We fit out server rooms and need a detachable mains cord, C20 plug to C21 connector. It feeds hot-running servers and switches from rack power strips and backup supplies, and staff swap it by hand from the rear aisle.

1. Carry 20 A at 250 V AC continuously, with line, neutral and earth. Waste no more than 10 W at full load in a 20 °C room.
2. Give 1.6 to 2.1 m of free cable. The whole cord weighs no more than 0.6 kg, since it hangs from its sockets.
3. The plug fits an IEC 60320 C19 outlet: shroud opening 29 x 21 mm within 0.5 mm, 20 mm deep. Blades are 2 mm thick and 5 mm wide (earth 6 mm). Line and neutral are 13 mm apart and stand 15.5 mm above the shroud's floor; earth lies 8 mm off their row.
4. The connector enters a C22 inlet, and also a C20. Both have the opening and blade pattern above, with earth 3 mm longer. The nose is 28 x 20 mm within 0.5 mm. The C22's two earth-side corners are filled, and 7 mm chamfers clear them.
5. Earth makes first and breaks last, by at least 2 mm. Each end mates one way round only. No finger can touch a live part.
6. No latch and no tools: each end holds against 10 N and pulls out at under 60 N.
7. Either end withstands a 133 N pull on the cable, and the cable may turn away close behind it without kinking.
8. Each end stays within 37 x 28 mm across, and stands out no more than 70 mm from its socket's face.
9. Air is -10 to 50 °C; inlet blades reach 90 °C. Plastics are flame-retardant.
10. It cannot be opened or rewired. It is blue outside, to mark the feed, with room for ratings on both ends.
11. We buy 50,000 a year. This is a middle-priced product: cost matters, but after safety.

The designer's answer:

**What the current and the hands ask**

1. **Loads.** The cord passes 20 A x 250 V = 5,000 W. Mechanically there are two cases: 133 N along the cable, and up to 60 N when an end is pulled out. The first must never reach a crimp. The second must pass from the grip to the mating face.

2. **Conductor size.** I choose 12 AWG, 3.3 mm². With 1.83 m free and about 0.1 m inside the ends, one conductor has 0.0172 x 1.93 / 3.3 = 0.010 ohm, so two lose 2 x 0.010 x 20² = 8 W. 14 AWG, 2.08 mm², would lose 12.8 W and fails. 10 AWG adds 0.1 kg of copper to a cord of about 0.47 kg, and its thicker jacket uses up the rest of the allowance. The cable is bought: SJT, 11 mm, 300 V, 105 °C.

**Two ends that cannot be opened**

3. **Hard face, hard core, soft skin.** A welded two-part shell would need a separate cable clamp and bend relief, and would leave air round the terminals. One soft moulding would let the blades tilt and pass a pull to the crimps. So each end has three layers:
   - a rigid housing for the mating face;
   - a rigid inner mould that locks to it and holds cores and jacket, and in the plug the crimps too;
   - a soft body for grip and relief.

4. **Materials of the layers.** The housings are PBT with 30% glass, V0, which stays stiff at the hot inlet. The inner moulds are flame-retardant PP, because its melt is cooler than PBT's and flows round PVC cores. The bodies are soft PVC, which fuses to the PVC jacket.

**The plug: blades that stay square**

5. **Shroud.** The mouth is 29.4 x 21.4 mm at the rim and 29.05 x 21.05 mm at the floor, with 0.5° draft. The outside is 33 x 25 mm, so the walls are 1.6 to 2.0 mm.

6. **Blades.** They are solid 2 mm brass, nickel-plated. Line tips lie 4.5 mm behind the rim; the earth blade is 3 mm longer. Each root is 0.5 mm wider a side and presses on its edges only, by 0.08 mm, so the plated faces pass freely.

7. **A separate terminal.** A crimp formed in the 2 mm blade strip would save a rivet. But line and neutral crimps stand back to back with 3.2 mm between them, and walls 1.2 mm thicker would leave 0.8 mm. I use 0.8 mm tinned copper, riveted on. The blade's edge lies along the terminal's fold, so one rivet is enough to stop it swivelling.

**The connector: springs that survive heat**

8. **Contacts.** Brass loses spring force when hot, so I use hard phosphor bronze, 0.8 mm, nickel-plated. A folded box, 10.6 x 5.6 mm, carries one leaf below and two half leaves above. The free gap is 0.9 mm, so a 2 mm blade bends each side by 0.55 mm. I estimate 13 N a side; six sides at a friction of 0.2 to 0.45 give 6 x 13 x 0.2 = 16 N to 35 N. Only the crimp tails are annealed: closing them bends the strip to an inside radius of 0.4 mm, half its thickness, where hard bronze could crack, and a cracked crimp could overheat or break the earth.

9. **Guiding the blade.** Each face slot narrows from 2.9 to 2.5 mm and steers the blade between the flared lips. The contact has about 0.15 mm of float a side at its box. Two ribs in the cavity stop it when the blade is withdrawn.

10. **Keeping melt out.** Plastic in a contact would kill its spring. Each cavity gets its own cover, threaded on the core, with a 3.8 mm bore that squeezes the 4.0 mm insulation. Its peg presses into the cavity's mouth.

**The pull from cable to face**

11. **Plug.** The soft body is bonded to 18.5 mm of jacket beyond the inner mould, about 520 mm² after the slots: 133 / 520 = 0.26 MPa. The inner mould locks into two grooves 1.2 mm deep across the 21.5 mm spigot: 133 / (2 x 1.2 x 21.5) = 2.6 MPa.

12. **Connector.** The body is bonded to 24.5 mm of jacket, about 700 mm² after the slots: 133 / 700 = 0.19 MPa. The inner mould locks into two neck grooves 0.9 mm deep, 22.4 mm long between the rounded corners: 133 / (2 x 0.9 x 22.4) = 3.3 MPa. The body also closes round the nose's flange and two grooves of its own.

13. **Bending and grip.** Staggered slots, four on the plug and five on the connector, cut each relief down to the jacket. The plug has four ribs on each broad face. The connector has a 20 mm waist, with a heel behind it for the fingers to pull on.

**Making, at 50,000 a year**

- Blades, terminals and contacts: progressive dies, which need one thickness per part. Blade tips are ground to their bevel. As stamped, contact folds have an inside radius of two thicknesses. The contacts' crimp tails are then annealed by induction, before plating, with the leaves kept cool; these leave the box 5.5 mm ahead of the crimp.
- Shroud, nose and covers: injection moulding, with draft on the deep walls. Slides form the grooves of shroud and nose; the nose's thick corners are cored.
- Inner moulds: insert moulding, with recesses that thin the flanks and key the body.
- Bodies: overmoulding, with relief slots that open along the mould's pull.
- Bought: cable and 2 mm brass rivets.

**Assembly**

1. Cut and strip the cable.
2. Rivet a terminal to each blade; crimp each pole on its conductor with the others bent aside.
3. Press the poles into the shroud from behind until the terminals meet it.
4. Thread the covers on the other end's cores and crimp the contacts.
5. Push the contacts into the nose, press the covers home and check polarity.
6. Mould both inner moulds, then both bodies.
7. Test continuity, polarity and withstand voltage.

**Check against the brief**

1. Current and loss: 8 W cold, nearly 9 W with warm copper, by calculation. Joints may add only 1 W; their losses and the temperature rise are to be tested.
2. Length 1.83 m, met. Mass about 0.47 kg, met by estimate.
3. C19 fit: met; the opening is 29.05 to 29.4 x 21.05 to 21.4 mm, 20 mm deep. Blades are 2 x 5 mm (earth 2 x 6 mm); line and neutral are 13 mm apart and 15.5 mm tall, with earth 8 mm off their row.
4. C22 and C20 fit: met; the nose is 27.6 to 28 x 19.6 to 20 mm, with 7 mm chamfers and its contacts on the same 13 and 8 mm pattern.
5. Earth leads by 3 mm, or 2.3 mm at the worst of the contacts' play, met. The offset earth allows one way round, met. Contacts stay at least 4.4 mm behind the face, whose slots are 2.9 mm high, and the plug's blades are live only once the outlet's nose fills the shroud's mouth, met.
6. Holding and withdrawal: 16 to 35 N estimated at the connector; at the plug the outlet's contacts decide. Both are to be tested.
7. Cable pull: the locks carry at most 3.3 MPa, against about 25 MPa for PP. The bond carries up to 0.26 MPa, but its strength isn't shown; pull and bending, also across the flat faces, are to be tested.
8. Size: the plug is 33 x 25 mm and stands out 51 mm; the connector is 32.4 x 24 mm and stands out 62 mm. Met.
9. Temperature: cable and body compound are rated 105 °C; the hot inlet and bending in the cold are to be tested. Plastics are flame-retardant, met. Blades hotter than the brief's 90 °C, which the C21 pattern allows: missed.
10. Sealed, blue, with a 17.5 x 8 mm label recess on both broad faces of each end: met.
11. Volume suits the tooling; cost is not costed: parts, tooling and labour must be priced before release.

Trade-offs I accept:
- The leaves work hard: I estimate a peak of about 460 MPa, 0.84 of yield, so force after hot ageing needs a test.
- A cover's peg overlaps the contact's barrel by only 0.3 mm a side to take the insertion push.
- The relief slots ease sideways bends more than bends across the flat faces.
- The mating faces have no seal against dust or damp.
- An annealed crimp is softer than a hard one, so its arms must be checked for cracks and its hold tested.

A danger I don't accept:
- The C21 pattern allows inlet blades hotter than this 105 °C cable should meet: up to 155 °C. The cable and the connector's materials must be chosen for such blades and heat-tested with them; this will cost more, and the bond of body to jacket must be proved anew.

I have yet to work the hotter-rated materials into the model below, and I won't release the cord without them.

design.py (build123d, millimetres) builds the pieces and their assembly, and ends with product, the parts list, where each made piece names the folder of its shop programs. Its other words: bodies: what moves as one, the first standing still; joins: how the copies of a body hold; flexible: thin and springy; cables: drawn only; order: each copy with the way it comes from, and how far; stands: false if it is held, hung or bolted down; set: formed after fitting; yearly: how many are made in a year; spec: the ratings, loads, sizes and flows of such a product; tools: tool points with their payload.

FILE: design.py
"""C20 to C21 power cord, 20 A 250 V. Each end is built about the middle of its mating face: cable toward +y, earth toward +z."""
from functools import cache
from math import cos, pi, radians, sin, tan

from build123d import *


HARD_DRAFT, SOFT_DRAFT = 0.5, 1
PLAY, PRESS, CORNER_R = 0.2, 0.08, 0.5

# Blades and their pattern: IEC 60320 C20; the earth is 3 longer, so it makes first and breaks last
POLE_PITCH, EARTH_OFFSET = 13, 8
BLADE_T, BLADE_W, EARTH_W = 2, 5, 6
BLADE_L, EARTH_L = 15.5, 18.5  # above the shroud's floor
TIP_IN, TIP_L, TIP_LAND, TIP_ANGLE = 0.9, 1.8, 0.9, 20
ROOT_STEP, ROOT_RAMP, SLIP = 0.5, 1, 0.04  # only the edges of the wider root grip in the shroud; the plated faces pass freely
PAD_W, PAD_L, PAD_R, RIVET_D, RIVET_HOLE, RIVET_HEAD, RIVET_CROWN = 6, 6.6, 1, 2, 2.1, 3.5, 1.2

# Shroud: IEC 60320 C20, 29 x 21 clear at its floor
SHROUD_W, SHROUD_H, SHROUD_R, SHROUD_L, RIM_R = 33, 25, 4, 21.5, 0.7
MOUTH_W, MOUTH_H, MOUTH_R, MOUTH_DEPTH = 29.4, 21.4, 2.8, 20
SPIGOT_W, SPIGOT_H, SPIGOT_R, SPIGOT_END, KEY_GROOVE = 21.5, 15, 1, 24, 1.2
RIVET_Y, PAD_END = SPIGOT_END + PAD_L / 2, SPIGOT_END + PAD_L

# Cable: SJT 3 x 12 AWG
CABLE_D, CORE_D, LAY_R = 11, 4, 2.35
WIRE_D = 2.05  # 65 strands, 2.3 across, as one wire of the same 3.3 mm2
STRIPPED, BRUSH, STRAIGHT, FILLER_L = 1, 0.8, 0.4, 3  # bare copper behind and before a crimp, core before its bend, fillers left standing

# Crimp tail of terminals and contacts: a channel that opens toward +x, with one thickness of flat between its folds
STRIP, CRIMP_R, WALL, NOTCH_L, BARREL_L, GIRTH, WIRE_LIFT = 0.8, 1.1, 0.9, 1.5, 4, 11.2, 1.05
CRIMP_W = 2 * CRIMP_R + STRIP
LOBE_R, CURL = 0.4, 0.4  # B crimp, 4.6 wide and 3.1 high: the arms meet, curl into the strands and squeeze them by 18%

# Socket contact: a folded box with a leaf below and two half leaves above
BOX_Y, BOX_END, FOLD_R, ROOT_R, SEAM = 20, 24, 2 * STRIP, 1.8, 0.3
LEAF_W, LEAF_ROOT, LEAF_L, LEAF_ANGLE, LIP_L, LIP_ANGLE = 5.8, 17.5, 11, 8.4, 2, 24  # a 2 mm blade bends each side by 0.55, with 13 N
BOX_W, BOX_H = LEAF_W + 2 * (FOLD_R + STRIP), 2 * FOLD_R + 3 * STRIP
FLOOR_X = STRIP - BOX_W / 2  # the inside of a tail's back
WIRE_X = FLOOR_X + WIRE_LIFT
PLUG_CRIMP_Y, CONN_CRIMP_Y = PAD_END + NOTCH_L, BOX_END + NOTCH_L

# Nose: IEC 60320 C21, the C19 outline with two chamfers beside the earth
NOSE_W, NOSE_H, NOSE_R, NOSE_L, NOSE_CHAMFER, FACE_R = 28, 20, 3.5, 21.5, 7, 0.6
SLOT_EXTRA, SLOT_H = 1.6, 2.9
SLOT_LEAD = 4  # degrees: each slot narrows inward and steers its blade between the lips
DIMPLE_D, DIMPLE_DEPTH, DIMPLE_Y = 2.2, 0.2, 17.5
FACE_T, FLANGE_W, FLANGE_H, FLANGE_R, FLANGE_Y, FLANGE_END = 3, 29, 21, 2, 23, 26.5
NOSE_KEY_Y, NOSE_END = FLANGE_Y - KEY_GROOVE, 32
NECK_W, NECK_H, NECK_R, NECK_GROOVE, NECK_GROOVE_L = 26.4, 18.2, 2, 0.9, 2
FLOAT, CAVITY_R, STOP_W, STOP_H = 0.25, 1.5, 1.6, 1.4  # a contact floats in its cavity and follows its blade; the walls back the lips
CAVITY_W, CAVITY_H = BOX_W + 2 * FLOAT, BOX_H + 2 * FLOAT
DOWEL_X, DOWEL_Z, DOWEL_D = 9.3, 2.6, 3.6

# Cover of each cavity: it lies on the nose's rear face and squeezes its core, so that the melt finds no way in
COVER_T, SEAL_D, LEAD_IN, PEG_L = 2, 3.8, 0.3, 2
COVER_END = NOSE_END + COVER_T

# Inner moulds; a plan is the right half of an outline, as (x, y, corner radius), rows are (first y, count), and a pocket is (x, from, to)
CORE_W, SLEEVE_D, CORE_EDGE_R, RECESS_W, RECESS_PITCH, RECESS_X = 24, 13.4, 2, 2.6, 5.2, 6.4
CUFF_W, CUFF_H, CUFF_R, CUFF_END = 28.8, 20.6, 3, 35.5
PLUG_CORE = dict(plan=[(CORE_W / 2, 36, 6), (9.5, 47.5, 3)], height=17.5, front=SHROUD_L, sleeve=52.5, rows=(33.2, 3), pocket=(3.2, 31.5, 40.5))
CONN_CORE = dict(plan=[(CORE_W / 2, 38, 4), (7.5, 44, 6), (7.5, 56, 3)], height=15, front=NOSE_END, sleeve=57.5, rows=(38, 1), pocket=(3, 36, 40.5))

# Gates of the buried mouldings, as (x, y); the next shot closes round what is left of them
GATE_W, GATE_H, VESTIGE = 1.4, 2.4, 0.15
NOSE_GATE, COVER_GATE = (FLANGE_W / 2, FLANGE_Y + GATE_W / 2), ((POLE_PITCH - PLAY) / 2, NOSE_END + GATE_W / 2)
PLUG_CORE_GATE, CONN_CORE_GATE = (CORE_W / 2, 30.2), (CUFF_W / 2, NOSE_END - GATE_W / 2)

# Plug body
PLUG_W, PLUG_H, PLUG_END, EDGE_R, HEEL_R = 30.6, 22.6, 49.5, 2.2, 2.6
COLLAR_D, COLLAR_END = 17, 54.5
RIBS, RIB_Y, RIB_PITCH, RIB_W, RIB_L, RIB_H = 4, 37.4, 2, 1.1, 17.5, 0.45
LABEL_W, LABEL_L, LABEL_DEPTH, PLUG_LABEL_Y, CONN_LABEL_Y = 17.5, 8, 0.4, 30.2, 29.5
FLEX_W, FLEX_PITCH, FLEX_PAST, FLEX_END_R = 1.6, 3.7, 0.6, 0.5
PLUG_RELIEF = dict(start=PLUG_END, end=71, root_d=15, tip_d=14.4, first=55.5, slots=4)

# Connector body: a block, a waist for finger and thumb, and a heel
CONN_W, CONN_H, CONN_END = 32.4, 24, 59
THUMB_L, THUMB_Y, THUMB_TOP = 10.5, 52, 9.9
CONN_PLAN = [(CONN_W / 2, 37, 6), (10, 45, 6), (10, 49, 8), (11.7, 53.5, 3), (11.7, CONN_END, HEEL_R)]
CONN_SIDE = [(CONN_H / 2, 39, 8), (8.8, 47, 8), (8.8, 51, 6), (10.8, 55, 3)]
CONN_RELIEF = dict(start=CONN_END - EDGE_R, end=82, root_d=16.8, tip_d=15.6, first=64.5, slots=5)

LIE = CABLE_D / 2
COIL = [(-108, 126, 10), (-94, 206, 6), (-54, 262, LIE), (-2, 282, LIE), (42, 266, LIE), (76, 225, LIE), (91, 145, LIE), (80, 92, LIE),
        (50, 44, LIE), (-3, 20, LIE), (-45, 31, LIE), (-79, 73, LIE), (-94, 131, LIE), (-80, 209, LIE), (-43, 255, LIE), (4, 269, LIE),
        (38, 253, LIE), (63, 222, LIE), (79, 145, LIE), (68, 94, LIE), (38, 49, LIE), (-5, 32, LIE), (-38, 42, LIE), (-67, 77, 6),
        (-83, 130, 10), (-75, 187, 17), (-42, 245, 18), (7, 266, 19), (62, 241, 18), (96, 194, 15), (112, 135, 12)]
PLUG_AT = Pos(-111, 0, SHROUD_H / 2)
CONN_AT = Pos(111, 1, CONN_H / 2) * Rot(0, 0, -1.5) * Rot(0, 180, 0)

# The poles, seen from the front; the tails' backs face the middle
LEFT = Pos(-POLE_PITCH / 2, 0, -EARTH_OFFSET / 2) * Rot(0, 180, 0)
RIGHT = Pos(POLE_PITCH / 2, 0, -EARTH_OFFSET / 2)
EARTH = Pos(0, 0, EARTH_OFFSET / 2)
POLES, WIDTHS, LAY = [LEFT, RIGHT, EARTH], [BLADE_W, BLADE_W, EARTH_W], [210, -30, 90]  # LAY: the core's angle in the jacket
SOCKET_OF = [1, 0, 2]  # line is the plug's left pole and the connector's right one
ON_BLADE = Pos(-PAD_W / 2 - FLOOR_X - CRIMP_R, 0, (CRIMP_W - BLADE_T) / 2)  # the pad's edge lies along the terminal's fold, so that it can't swivel
RIVET_X, RIVET_AT = -ON_BLADE.position.X, Pos(0, RIVET_Y, BLADE_T / 2)
PLUG = dict(seat=ON_BLADE, crimp=PLUG_CRIMP_Y, bend=PLUG_CRIMP_Y + BARREL_L + STRIPPED + STRAIGHT, jacket=46.5, end=PLUG_RELIEF["end"])
CONN = dict(seat=Pos(), crimp=CONN_CRIMP_Y, bend=COVER_END + STRAIGHT, jacket=45.5, end=CONN_RELIEF["end"])


def across(y, pole=Pos()):
    """The plane square to an end's axis, about its middle or a pole; its normal points to the mating face."""
    return Plane(pole * Plane.XZ.offset(-y).location)


def rod(d, y0, y1):
    return Solid.make_cylinder(d / 2, y1 - y0, across(y1))


def outline(half):
    """A face from the corners of its right half."""
    corners = half + [(-x, y, r) for x, y, r in half[::-1]]
    with BuildSketch() as face:
        Polygon(*[c[:2] for c in corners], align=None)
        for x, y, r in corners:
            if r:
                fillet(face.vertices().sort_by_distance((x, y, 0))[0], r)
    return face.sketch


def swept(path, d):
    with BuildPart() as part:
        with BuildSketch(Plane(path @ 0, z_dir=path % 0)):
            Circle(d / 2)
        sweep(path=path)
    return part.part


# Hard mouldings

@cache
def shroud_form():
    with BuildPart() as form:
        with BuildSketch(across(SHROUD_L)):
            RectangleRounded(SHROUD_W, SHROUD_H, SHROUD_R)
        extrude(amount=SHROUD_L, taper=HARD_DRAFT)
        fillet(form.edges().group_by(Axis.Y)[0], RIM_R)
        with BuildSketch(across(SPIGOT_END)):
            RectangleRounded(SPIGOT_W, SPIGOT_H, SPIGOT_R)
        extrude(amount=SPIGOT_END - SHROUD_L)
        with Locations(*[(0, SHROUD_L + KEY_GROOVE / 2, s * SPIGOT_H / 2) for s in (1, -1)]):  # the inner mould locks into these
            Box(SHROUD_W, KEY_GROOVE, 2 * KEY_GROOVE, mode=Mode.SUBTRACT)
    return form.part


def make_shroud():
    with BuildPart() as shroud:
        add(shroud_form())
        with BuildSketch(across(0)):
            RectangleRounded(MOUTH_W, MOUTH_H, MOUTH_R)
        extrude(amount=-MOUTH_DEPTH, taper=HARD_DRAFT, mode=Mode.SUBTRACT)
        fillet(shroud.edges().filter_by_position(Axis.Y, MOUTH_DEPTH - PLAY, MOUTH_DEPTH + PLAY), CORNER_R)
        for pole, width in zip(POLES, WIDTHS):
            with BuildSketch(across(SPIGOT_END, pole)):
                Rectangle(width + 2 * ROOT_STEP - PRESS, BLADE_T + SLIP)
            extrude(amount=SPIGOT_END - MOUTH_DEPTH, mode=Mode.SUBTRACT)
    return shroud.part


@cache
def nose_form():
    w, h, c = NOSE_W / 2, NOSE_H / 2, NOSE_CHAMFER
    with BuildPart() as form:
        with BuildSketch(across(FLANGE_Y)):
            add(outline([(w, -h, NOSE_R), (w, h - c, NOSE_R), (w - c, h, NOSE_R)]))
        extrude(amount=FLANGE_Y, taper=HARD_DRAFT)
        fillet(form.edges().group_by(Axis.Y)[0], FACE_R)
        with BuildSketch(across(FLANGE_END)):  # the body locks round this flange
            RectangleRounded(FLANGE_W, FLANGE_H, FLANGE_R)
        extrude(amount=FLANGE_END - FLANGE_Y)
        with Locations(*[(0, NOSE_KEY_Y + KEY_GROOVE / 2, s * h) for s in (1, -1)]):  # and into these grooves
            Box(FLANGE_W, KEY_GROOVE, 2 * KEY_GROOVE, mode=Mode.SUBTRACT)
        with BuildSketch(across(FLANGE_END)):  # the inner mould locks round this grooved neck
            RectangleRounded(NECK_W, NECK_H, NECK_R)
        extrude(amount=FLANGE_END - NOSE_END, taper=HARD_DRAFT)
        with Locations(*[(0, FLANGE_END + NECK_GROOVE_L / 2, s * NECK_H / 2) for s in (1, -1)]):
            Box(FLANGE_W, NECK_GROOVE_L, 2 * NECK_GROOVE, mode=Mode.SUBTRACT)
    return form.part


def dowels():
    """The coring of the nose's thick corners, which the inner mould fills."""
    with BuildPart() as pins:
        with BuildSketch(across(NOSE_END)):
            with Locations((DOWEL_X, DOWEL_Z), (-DOWEL_X, DOWEL_Z)):
                Circle(DOWEL_D / 2)
        extrude(amount=NOSE_END - FACE_T, taper=HARD_DRAFT)
    return pins.part


def make_nose():
    with BuildPart() as cavity:
        with BuildSketch(across(NOSE_END)):
            RectangleRounded(CAVITY_W, CAVITY_H, CAVITY_R)
        extrude(amount=NOSE_END - FACE_T, taper=HARD_DRAFT)
        with BuildSketch(across(BOX_Y - PLAY)):  # two ribs stop the contact's box when the blade is pulled out
            with GridLocations(CAVITY_W, 0, 2, 1):
                Rectangle(2 * STOP_H, STOP_W)
        extrude(amount=BOX_Y, taper=-HARD_DRAFT, mode=Mode.SUBTRACT)
    with BuildPart() as nose:
        add(nose_form())
        for pole, width in zip(POLES, WIDTHS):
            with BuildSketch(across(0, pole)):
                Rectangle(width + SLOT_EXTRA, SLOT_H)
            extrude(amount=-FACE_T, taper=SLOT_LEAD, mode=Mode.SUBTRACT)
        add([dowels(), *[pole * cavity.part for pole in POLES]], mode=Mode.SUBTRACT)
        with Locations((0, DIMPLE_Y, (FLANGE_Y - DIMPLE_Y) * tan(radians(HARD_DRAFT)) - NOSE_H / 2)):
            Cylinder(DIMPLE_D / 2, 2 * DIMPLE_DEPTH, mode=Mode.SUBTRACT)
    return nose.part


def make_cover():
    with BuildPart() as cover:
        with BuildSketch(across(NOSE_END)):  # a forked peg, tight in the cavity's mouth, backs its walls and the contact's barrel
            RectangleRounded(CAVITY_W + PRESS, CAVITY_H + PRESS, CAVITY_R)
        extrude(amount=PEG_L)
        chamfer(cover.edges().group_by(Axis.Y)[0], LEAD_IN)
        with BuildSketch(across(NOSE_END)):
            SlotCenterPoint((-CAVITY_W / 2, 0), (WIRE_X + PLAY, 0), CORE_D)
        extrude(amount=PEG_L, mode=Mode.SUBTRACT)
        with BuildSketch(across(COVER_END)):
            RectangleRounded(POLE_PITCH - PLAY, EARTH_OFFSET - PLAY, CORNER_R)
            with Locations((WIRE_X, 0)):
                Circle(SEAL_D / 2, mode=Mode.SUBTRACT)
        extrude(amount=COVER_T)
        chamfer(cover.faces().sort_by(Axis.Y)[-1].inner_wires()[0].edges(), LEAD_IN)
    return cover.part


# Blades, terminals and contacts

def blade_outline(width, length):
    tip, root = MOUTH_DEPTH - length, width / 2 + ROOT_STEP
    return [(width / 2 - TIP_IN, tip, PAD_R / 2), (width / 2, tip + TIP_L, PAD_R), (width / 2, MOUTH_DEPTH, 0), (root, MOUTH_DEPTH + ROOT_RAMP, 0),
            (root, SPIGOT_END - ROOT_STEP, 0), (PAD_W / 2, SPIGOT_END, 0), (PAD_W / 2, PAD_END, PAD_R)]


def make_blade(width=BLADE_W, length=BLADE_L):
    tip, bevel = MOUTH_DEPTH - length, (BLADE_T - TIP_LAND) / 2 / tan(radians(TIP_ANGLE))
    with BuildPart() as blade:
        with BuildSketch():
            add(outline(blade_outline(width, length)))
            with Locations((0, RIVET_Y)):
                Circle(RIVET_HOLE / 2, mode=Mode.SUBTRACT)
        extrude(amount=BLADE_T / 2, both=True)
        with BuildSketch(Plane.YZ):
            Polygon((tip, TIP_LAND / 2), (tip + bevel, BLADE_T / 2), (tip, BLADE_T / 2), align=None)
            mirror(about=Plane.XZ)
        extrude(amount=width, both=True, mode=Mode.SUBTRACT)
    return blade.part


def make_earth_blade():
    return make_blade(EARTH_W, EARTH_L)


def blade_set():
    return [pole * blade for pole, blade in zip(POLES, (make_blade(), make_blade(), make_earth_blade()))]


def make_rivet():
    grip, r = BLADE_T + STRIP, RIVET_HEAD / 2
    dome = (r**2 + RIVET_CROWN**2) / (2 * RIVET_CROWN)
    with BuildPart() as rivet:
        with BuildSketch(Plane.XZ):
            with BuildLine():
                RadiusArc((0, RIVET_CROWN), (r, 0), dome)
                Polyline((r, 0), (RIVET_D / 2, 0), (RIVET_D / 2, -grip), (r, -grip))
                RadiusArc((r, -grip), (0, -grip - RIVET_CROWN), dome)
                Line((0, -grip - RIVET_CROWN), (0, RIVET_CROWN))
            make_face()
        revolve()
    return rivet.part


def trough(radius, legs, wall=STRIP):
    """The filled U of a tail with folds of this radius and legs beyond them, wall thicker than its inside."""
    with BuildSketch() as section:
        with Locations((FLOOR_X + BOX_W / 2, 0)):
            RectangleRounded(BOX_W + 2 * wall, 2 * radius + STRIP + 2 * wall, radius + wall)
        split(bisect_by=Plane.YZ.offset(FLOOR_X + radius + legs), keep=Keep.BOTTOM)
    return section.sketch


def channel(radius, legs=WALL):
    return trough(radius, legs) - trough(radius, legs, 0)


def arm_length(radius):
    return (GIRTH - STRIP - pi * (radius + STRIP / 2)) / 2


def crimped(wall=0):
    """The B of the squeezed strands, or with a wall, of the closed barrel's outside."""
    with BuildSketch() as section:
        add(trough(CRIMP_R, 0, wall))
        with Locations((FLOOR_X + CRIMP_R, 0)):
            with GridLocations(0, CRIMP_W - 2 * LOBE_R, 1, 2):
                Circle(LOBE_R + wall)
            if not wall:
                Rectangle(2 * CURL, CRIMP_W - 4 * LOBE_R, mode=Mode.SUBTRACT)
    return section.sketch


def tail(crimp, radius, closed):
    """A notch and two crimp arms: open as stamped, or closed on the conductor."""
    with BuildPart() as part:
        with BuildSketch(across(crimp + BARREL_L)):
            add(crimped(STRIP) - crimped() if closed else channel(radius, arm_length(radius)))
        extrude(amount=BARREL_L)
        loft([across(crimp - NOTCH_L) * channel(radius), across(crimp) * channel(CRIMP_R if closed else radius)])
    return part.part


def make_terminal(closed=True):
    with BuildPart() as terminal:
        with BuildSketch(Plane.XY.offset(-CRIMP_W / 2 - STRIP)):
            with Locations((RIVET_X, RIVET_Y)):
                Rectangle(PAD_W, PAD_L)
                Circle(RIVET_HOLE / 2, mode=Mode.SUBTRACT)
        extrude(amount=STRIP)
        fillet(terminal.edges().filter_by(Axis.Z).group_by(Axis.X)[-1], PAD_R)
        with BuildSketch(across(PAD_END)):
            add(channel(CRIMP_R))
        extrude(amount=PAD_L)
        add(tail(PLUG_CRIMP_Y, CRIMP_R, closed))
    return terminal.part


def make_contact(closed=True):
    root = Vector(LEAF_ROOT, (BOX_H - STRIP) / 2)
    crown = root + Vector(-LEAF_L, 0).rotate(Axis.Z, LEAF_ANGLE)
    lip = crown + Vector(-LIP_L, 0).rotate(Axis.Z, -LIP_ANGLE)
    with BuildPart() as contact:
        with BuildSketch(across(BOX_END)):
            RectangleRounded(BOX_W, BOX_H, FOLD_R + STRIP)
            RectangleRounded(BOX_W - 2 * STRIP, BOX_H - 2 * STRIP, FOLD_R, mode=Mode.SUBTRACT)
        extrude(amount=BOX_END - BOX_Y + ROOT_R)
        with BuildSketch():  # the leaves run out of the box in large radii
            with Locations((0, BOX_Y - BOX_W / 2)), GridLocations(LEAF_W + BOX_W, 0, 2, 1):
                RectangleRounded(BOX_W, BOX_W, ROOT_R)
        extrude(amount=BOX_H, both=True, mode=Mode.SUBTRACT)
        with BuildSketch(Plane.YZ):
            with BuildLine():
                FilletPolyline((BOX_END, root.Y), root, crown, lip, radius=FOLD_R + STRIP / 2)
            trace(line_width=STRIP)
            mirror(about=Plane.XZ)
        extrude(amount=LEAF_W / 2, both=True)
        Box(SEAM, BOX_END, BOX_H, align=(Align.CENTER, Align.MIN, Align.MIN), mode=Mode.SUBTRACT)
        add(tail(CONN_CRIMP_Y, FOLD_R, closed))
    return contact.part


# Cable, bought whole: black, white and green cores and fillers in a blue jacket, unbroken from end to end, so that no copper is bare.

def in_jacket(k, y):
    return Vector(LAY_R * cos(radians(LAY[k])), y, LAY_R * sin(radians(LAY[k])))


def lead(k, bare, seat, crimp, bend, jacket, end):
    """Pole k's core in one end: straight from its crimp, in two arcs into the jacket, and on through the flex relief."""
    start, turn = ((POLES[k] * seat * Pos(WIRE_X, y, 0)).position for y in (crimp + BARREL_L + (0 if bare else STRIPPED), bend))
    first = Edge.make_tangent_arc(turn, (0, 1, 0), (turn + in_jacket(k, jacket)) / 2)
    second = Edge.make_tangent_arc(first @ 1, first % 1, in_jacket(k, jacket))
    return Wire([Edge.make_line(start, turn), first, second, Edge.make_line(second @ 1, in_jacket(k, end))])


def sheath_form(end):
    with BuildPart() as part:
        add(rod(CABLE_D, end["jacket"], end["end"]))
        add(rod(2 * LAY_R, end["jacket"] - FILLER_L, end["jacket"]))
        add([swept(lead(k, False, **end), CORE_D) for k in range(3)])
    return part.part


def make_sheath(end):
    with BuildPart() as part:
        add(sheath_form(end))
        add([swept(lead(k, True, **end), WIRE_D) for k in range(3)], mode=Mode.SUBTRACT)
    return part.part


def coil(steps):
    """Points and directions along the free length, from the plug to the connector."""
    plug, conn = Plane(PLUG_AT * Pos(0, PLUG["end"], 0)), Plane(CONN_AT * Pos(0, CONN["end"], 0))
    line = Edge.make_spline([plug.origin, *COIL, conn.origin], tangents=[plug.y_dir, -conn.y_dir], scale=False)
    return [(line @ (i / steps), line % (i / steps)) for i in range(steps + 1)]

def make_conductor(k, steps=60):  # the cores are laid up half a turn in all
    run, points = coil(steps), []
    for i, (point, way) in enumerate(run):
        side = way.cross(Vector(0, 0, 1)).normalized()
        points.append(point + side.rotate(Axis((0, 0, 0), -way), LAY[k] + 180 * i / steps) * LAY_R)
    middle = Edge.make_spline(points, tangents=[run[0][1], run[-1][1]], scale=False)
    plug, conn = PLUG_AT * lead(k, True, **PLUG), CONN_AT * lead(SOCKET_OF[k], True, **CONN)
    with BuildPart() as conductor:
        add(swept(Wire([*plug.edges(), middle, *conn.edges()]), WIRE_D))
        for pole, end in ((PLUG_AT * POLES[k], PLUG), (CONN_AT * POLES[SOCKET_OF[k]], CONN)):
            with BuildSketch(across(end["crimp"] + BARREL_L, pole * end["seat"])):
                add(crimped())
            extrude(amount=BARREL_L + BRUSH)
    return conductor.part

# Overmouldings: each is its outer form less what stands in its mould

def drafted(plan, front, height):
    """The upper half of a block that leans in from the parting plane."""
    with BuildPart() as half:
        extrude(outline([(plan[0][0], front, 0), *plan]), amount=height / 2, dir=(0, 0, 1))
        draft(half.faces().filter_by(Axis.Z, reverse=True), Plane.XY, SOFT_DRAFT)
    return half.part


def brick(plan, front, height):
    """A drafted block with rounded edges and a square front."""
    with BuildPart() as form:
        add(drafted(plan, front - 1, height))
        fillet(form.edges().group_by(Axis.Z)[-1].sort_by(Axis.Y)[1:], CORE_EDGE_R)
        mirror(about=Plane.XY)
        split(bisect_by=across(front), keep=Keep.BOTTOM)
    return form.part


def core_form(plan, height, front, sleeve, rows, pocket):
    first, count = rows
    with BuildPart() as form:
        add(brick(plan, front, height))
        add(rod(SLEEVE_D, plan[-1][1] - CORE_EDGE_R, sleeve))
        for side, start in ((1, -1), (-1, 0)):  # recesses core out the flanks and key the body; the earth's side has room for a row more, and a pocket
            with BuildSketch():
                with Locations(*[(s * (RECESS_X + CORE_W / 2), first + i * RECESS_PITCH) for i in range(start, count) for s in (1, -1)]):
                    SlotOverall(CORE_W, RECESS_W)
            extrude(amount=side * height, taper=-SOFT_DRAFT, mode=Mode.SUBTRACT)
        with BuildSketch():
            with Locations((pocket[0], sum(pocket[1:]) / 2)):
                SlotOverall(pocket[2] - pocket[1], RECESS_W, rotation=90)
        extrude(amount=height, taper=-SOFT_DRAFT, mode=Mode.SUBTRACT)
    return form.part


def connector_core():
    """The connector's inner mould has a cuff round the nose's neck, and dowels in its coring."""
    return core_form(**CONN_CORE) + brick([(CUFF_W / 2, CUFF_END, CUFF_R)], FLANGE_END, CUFF_H) + dowels()


def plug_wiring():
    """The room that the poles and the cable take."""
    # the melt also fills the terminals' channels
    with BuildPart() as room:
        for pole, blade in zip(POLES, blade_set()):
            seat = pole * ON_BLADE
            add([blade, seat * make_terminal(), pole * RIVET_AT * make_rivet(), seat * Pos(WIRE_X, PLUG_CRIMP_Y + BARREL_L, 0) * rod(WIRE_D, 0, STRIPPED)])
            with BuildSketch(across(PLUG_CRIMP_Y, seat)):
                add(trough(CRIMP_R, WALL))
            extrude(amount=PLUG_CRIMP_Y - SPIGOT_END)
            extrude(across(PLUG_CRIMP_Y, seat) * crimped(STRIP), amount=BARREL_L, dir=(0, 1, 0))
            with Locations(pole * Pos(0, RIVET_Y, -STRIP / 2)):
                Cylinder(RIVET_HOLE / 2, BLADE_T + STRIP)
        add([shroud_form(), sheath_form(PLUG)])
    return room.part


def connector_wiring():
    """The room that the nose, the covers and the cable take."""
    with BuildPart() as room:
        add([nose_form() - dowels(), sheath_form(CONN)])
        with BuildSketch(*[across(COVER_END, pole) for pole in POLES]):  # the melt also fills the play between the covers
            Rectangle(POLE_PITCH, EARTH_OFFSET)
        extrude(amount=COVER_T)
    return room.part


def make_plug_inner_mould():
    with BuildPart() as core:
        add(core_form(**PLUG_CORE))
        add(plug_wiring(), mode=Mode.SUBTRACT)
    return core.part


def make_connector_inner_mould():
    with BuildPart() as core:
        add(connector_core())
        add(connector_wiring(), mode=Mode.SUBTRACT)
    return core.part


def relief(start, end, root_d, tip_d, first, slots):
    """The flex relief: a cone with slots from alternate sides, down to the jacket."""
    with BuildPart() as cone:
        with Locations(across(end)):
            Cone(tip_d / 2, root_d / 2, end - start, align=(Align.CENTER, Align.CENTER, Align.MIN))
        fillet(cone.edges().sort_by(Axis.Y)[-1], FLEX_END_R)
        with BuildSketch():
            with Locations(*[((-1) ** i * (FLEX_PAST - root_d / 2), first + i * FLEX_PITCH) for i in range(slots)]):
                SlotOverall(root_d, FLEX_W)
        extrude(amount=root_d / 2, taper=-SOFT_DRAFT, both=True, mode=Mode.SUBTRACT)
    return cone.part


@cache
def plug_form():
    with BuildPart() as form:
        add(drafted([(PLUG_W / 2, PLUG_END, HEEL_R)], SHROUD_L - 1, PLUG_H))
        fillet(form.edges().group_by(Axis.Z)[-1].sort_by(Axis.Y)[1:], EDGE_R)
        with BuildSketch(Plane.XY.offset(PLUG_H / 2)):
            with Locations(*[(0, RIB_Y + i * RIB_PITCH) for i in range(RIBS)]):
                SlotOverall(RIB_L, RIB_W)
        extrude(amount=RIB_H)
        fillet(form.edges().group_by(Axis.Z)[-1], RIB_H - 0.05)
        with Locations((0, PLUG_LABEL_Y, PLUG_H / 2)):
            Box(LABEL_W, LABEL_L, 2 * LABEL_DEPTH, mode=Mode.SUBTRACT)
        mirror(about=Plane.XY)
        split(bisect_by=across(SHROUD_L), keep=Keep.BOTTOM)
        add([rod(COLLAR_D, PLUG_END - EDGE_R, COLLAR_END), relief(**PLUG_RELIEF)])
    return form.part


def buried(forms, gates, end):
    """What a body is moulded over."""
    with BuildPart() as insert:
        add([*forms, rod(CABLE_D, end["jacket"], end["end"])])
        with Locations(*gates):
            Box(2 * VESTIGE, GATE_W + VESTIGE, GATE_H + VESTIGE)
    return insert.part


def plug_insert():
    return buried([shroud_form(), core_form(**PLUG_CORE)], [PLUG_CORE_GATE], PLUG)


def make_plug_body():
    with BuildPart() as body:
        add(plug_form())
        add(plug_insert(), mode=Mode.SUBTRACT)
    return body.part


@cache
def connector_form():
    with BuildPart() as form:
        add(drafted(CONN_PLAN, NOSE_L, CONN_H + 2))
        with BuildSketch(Plane((0, 0, 0), x_dir=(0, 0, 1), z_dir=(-1, 0, 0))):
            add(outline([(CONN_H / 2, 0, 0), *CONN_SIDE, (CONN_SIDE[-1][0], CONN["end"], 0)]))
        extrude(amount=CONN_W, both=True, mode=Mode.INTERSECT)
        upper = form.edges().filter_by(lambda e: e.bounding_box().min.Z > 1).sort_by(Axis.Y)[1:]
        fillet(upper.filter_by(lambda e: abs(e.center().X) > 1) + upper[-1:], EDGE_R)
        with BuildSketch(Plane.XY.offset(THUMB_TOP)):
            with Locations((0, THUMB_Y)):
                SlotOverall(THUMB_L, RIB_W)
        extrude(amount=-EDGE_R)
        with Locations((0, CONN_LABEL_Y, CONN_H / 2)):
            Box(LABEL_W, LABEL_L, 2 * LABEL_DEPTH, mode=Mode.SUBTRACT)
        mirror(about=Plane.XY)  # the underside is like the top
        add(relief(**CONN_RELIEF))
    return form.part


def connector_insert():
    return buried([nose_form(), connector_core()], [NOSE_GATE, CONN_CORE_GATE], CONN)


def make_connector_body():
    with BuildPart() as body:
        add(connector_form())
        add(connector_insert(), mode=Mode.SUBTRACT)
    return body.part


if __name__ == "__main__":
    blade, terminal, rivet, contact, cover = make_blade(), make_terminal(), make_rivet(), make_contact(), make_cover()
    assembly = Compound(children=[
        PLUG_AT * make_shroud(),  # Shroud-1
        *[PLUG_AT * pole * blade for pole in (LEFT, RIGHT)],  # Blade
        PLUG_AT * EARTH * make_earth_blade(),  # Earth blade-1
        *[PLUG_AT * pole * ON_BLADE * terminal for pole in POLES],  # Crimp terminal
        *[PLUG_AT * pole * RIVET_AT * rivet for pole in POLES],  # Rivet
        PLUG_AT * make_plug_inner_mould(),  # Plug inner mould-1
        PLUG_AT * make_plug_body(),  # Plug body-1
        CONN_AT * make_nose(),  # Nose-1
        *[CONN_AT * POLES[k] * contact for k in SOCKET_OF],  # Socket contact
        *[CONN_AT * POLES[k] * cover for k in SOCKET_OF],  # Cover
        CONN_AT * make_connector_inner_mould(),  # Connector inner mould-1
        CONN_AT * make_connector_body(),  # Connector body-1
        PLUG_AT * make_sheath(PLUG),  # Cable sheath in plug-1
        CONN_AT * make_sheath(CONN),  # Cable sheath in connector-1
        make_conductor(0),  # Line conductor-1
        make_conductor(1),  # Neutral conductor-1
        make_conductor(2),  # Earth conductor-1
    ])

CABLE, BLUE = "SJT cable 3 x 12 AWG, 11 mm, 300 V 105 C", "#008ce6 plastic"
blades = ["Blade-1", "Blade-2", "Earth blade-1"]
terminals, rivets, contacts, covers = ([f"{name}-{n}" for n in (1, 2, 3)] for name in ("Crimp terminal", "Rivet", "Socket contact", "Cover"))
conductors = ["Line conductor-1", "Neutral conductor-1", "Earth conductor-1"]
plug_rear, conn_rear = Plane(PLUG_AT).y_dir, Plane(CONN_AT).y_dir

product = {
    "name": "C20 to C21 power cord",
    "yearly": 50000,
    "pieces": {
        "Shroud": {"folder": "shroud", "material": "PBT-GF30 V0", "finish": BLUE},
        "Blade": {"folder": "blade", "material": "brass C260", "finish": "nickel"},
        "Earth blade": {"folder": "earth_blade", "material": "brass C260", "finish": "nickel"},
        "Crimp terminal": {"folder": "crimp_terminal", "material": "copper", "finish": "tin", "set": True},
        "Rivet": {"bought": "RIVET 2x2.8", "material": "brass C260", "finish": "brass"},
        "Plug inner mould": {"folder": "plug_inner_mould", "material": "PP V0", "finish": "white plastic"},
        "Plug body": {"folder": "plug_body", "material": "PVC", "finish": BLUE},  # a soft, flame-retardant 105 C compound
        "Nose": {"folder": "nose", "material": "PBT-GF30 V0", "finish": BLUE},
        "Socket contact": {"folder": "socket_contact", "material": "phosphor bronze", "finish": "nickel", "set": True},
        "Cover": {"folder": "cover", "material": "PBT-GF30 V0", "finish": BLUE},
        "Connector inner mould": {"folder": "connector_inner_mould", "material": "PP V0", "finish": "white plastic"},
        "Connector body": {"folder": "connector_body", "material": "PVC", "finish": BLUE},  # the same soft compound
        # these five and the drawn cable are one length of one bought cable
        **{f"Cable sheath in {end}": {"bought": CABLE, "material": "PVC", "finish": BLUE} for end in ("plug", "connector")},
        **{f"{pole} conductor": {"bought": CABLE, "material": "copper", "finish": "copper", "flexible": True} for pole in ("Line", "Neutral", "Earth")},
    },
    "stands": False,  # in use it hangs between two sockets
    "bodies": {"cord": []},
    "cables": [{"d": CABLE_D, "finish": BLUE, "through": [["cord", point, way] for point, way in coil(60)]}],
    "joins": [
        *[[blade, "Shroud-1", "press"] for blade in blades],  # on the edges of its root, until the terminal meets the shroud
        *[[cover, held, "press"] for cover in covers for held in ("Nose-1", "Cable sheath in connector-1")],
        *[[barrel, conductor, "crimp"] for barrel, conductor in zip(terminals + contacts, 2 * conductors)],
        *[["Plug inner mould-1", held, "overmould"] for held in ("Shroud-1", *blades, *terminals, *rivets, "Cable sheath in plug-1")],
        *[["Plug body-1", held, "overmould"] for held in ("Shroud-1", "Plug inner mould-1", "Cable sheath in plug-1")],
        *[["Connector inner mould-1", held, "overmould"] for held in ("Nose-1", *covers, "Cable sheath in connector-1")],
        *[["Connector body-1", held, "overmould"] for held in ("Nose-1", "Connector inner mould-1", "Cable sheath in connector-1")],
    ],
    "order": [
        {"put": [*conductors, "Cable sheath in plug-1", "Cable sheath in connector-1"]},
        *[{"group": f"pole {k}", "steps": [
            {"put": [blades[k]]},
            {"put": [terminals[k]], "from": plug_rear, "travel": 10},
            {"put": [rivets[k]], "from": [0, 0, side], "travel": 10}]} for k, side in enumerate((-1, 1, 1))],
        # each pole and contact is crimped by itself in the press, with the other cores bent aside, before its housing comes
        *[{"put": [f"@pole {k}"], "from": -plug_rear, "travel": 15} for k in range(3)],
        {"put": ["Shroud-1"], "from": -plug_rear, "travel": 30},
        *[{"put": [cover], "from": -conn_rear, "travel": 12} for cover in covers],  # pushed back along their cores until the contacts are on
        *[{"put": [contact], "from": -conn_rear, "travel": 15} for contact in contacts],
        {"put": ["Nose-1"], "from": -conn_rear, "travel": 35},
        # the last four are not slid on: each is moulded in place, in this order
        {"put": ["Plug inner mould-1"], "from": plug_rear, "travel": 50},
        {"put": ["Connector inner mould-1"], "from": conn_rear, "travel": 60},
        {"put": ["Plug body-1"], "from": plug_rear, "travel": 55},
        {"put": ["Connector body-1"], "from": conn_rear, "travel": 65},
    ],
    "spec": {
        "volts": 250,
        "watts": 5000,  # passed on; the cord itself loses 8 W
        "loads": [{"on": "Cable sheath in plug-1", "newtons": 133, "way": plug_rear}, {"on": "Cable sheath in connector-1", "newtons": 133, "way": conn_rear}],
        "mates": [["Shroud-1", "C20"], ["Nose-1", "C21"], ["Nose-1", "C19"]],  # a C21 enters a C22 inlet, and also a C20, as a C19 does
        "swap": {"pull": plug_rear, "grip": "Plug body-1", "tools": False},  # no latch: contact friction holds each end; the connector pulls out likewise
        "live": {copy: 250 for path in (blades, terminals, contacts) for copy in path[:2]},  # the bare parts; the conductors are insulated
        "amps": {copy: 20 for path in (blades, terminals, conductors, contacts) for copy in path[:2]},
    },
}
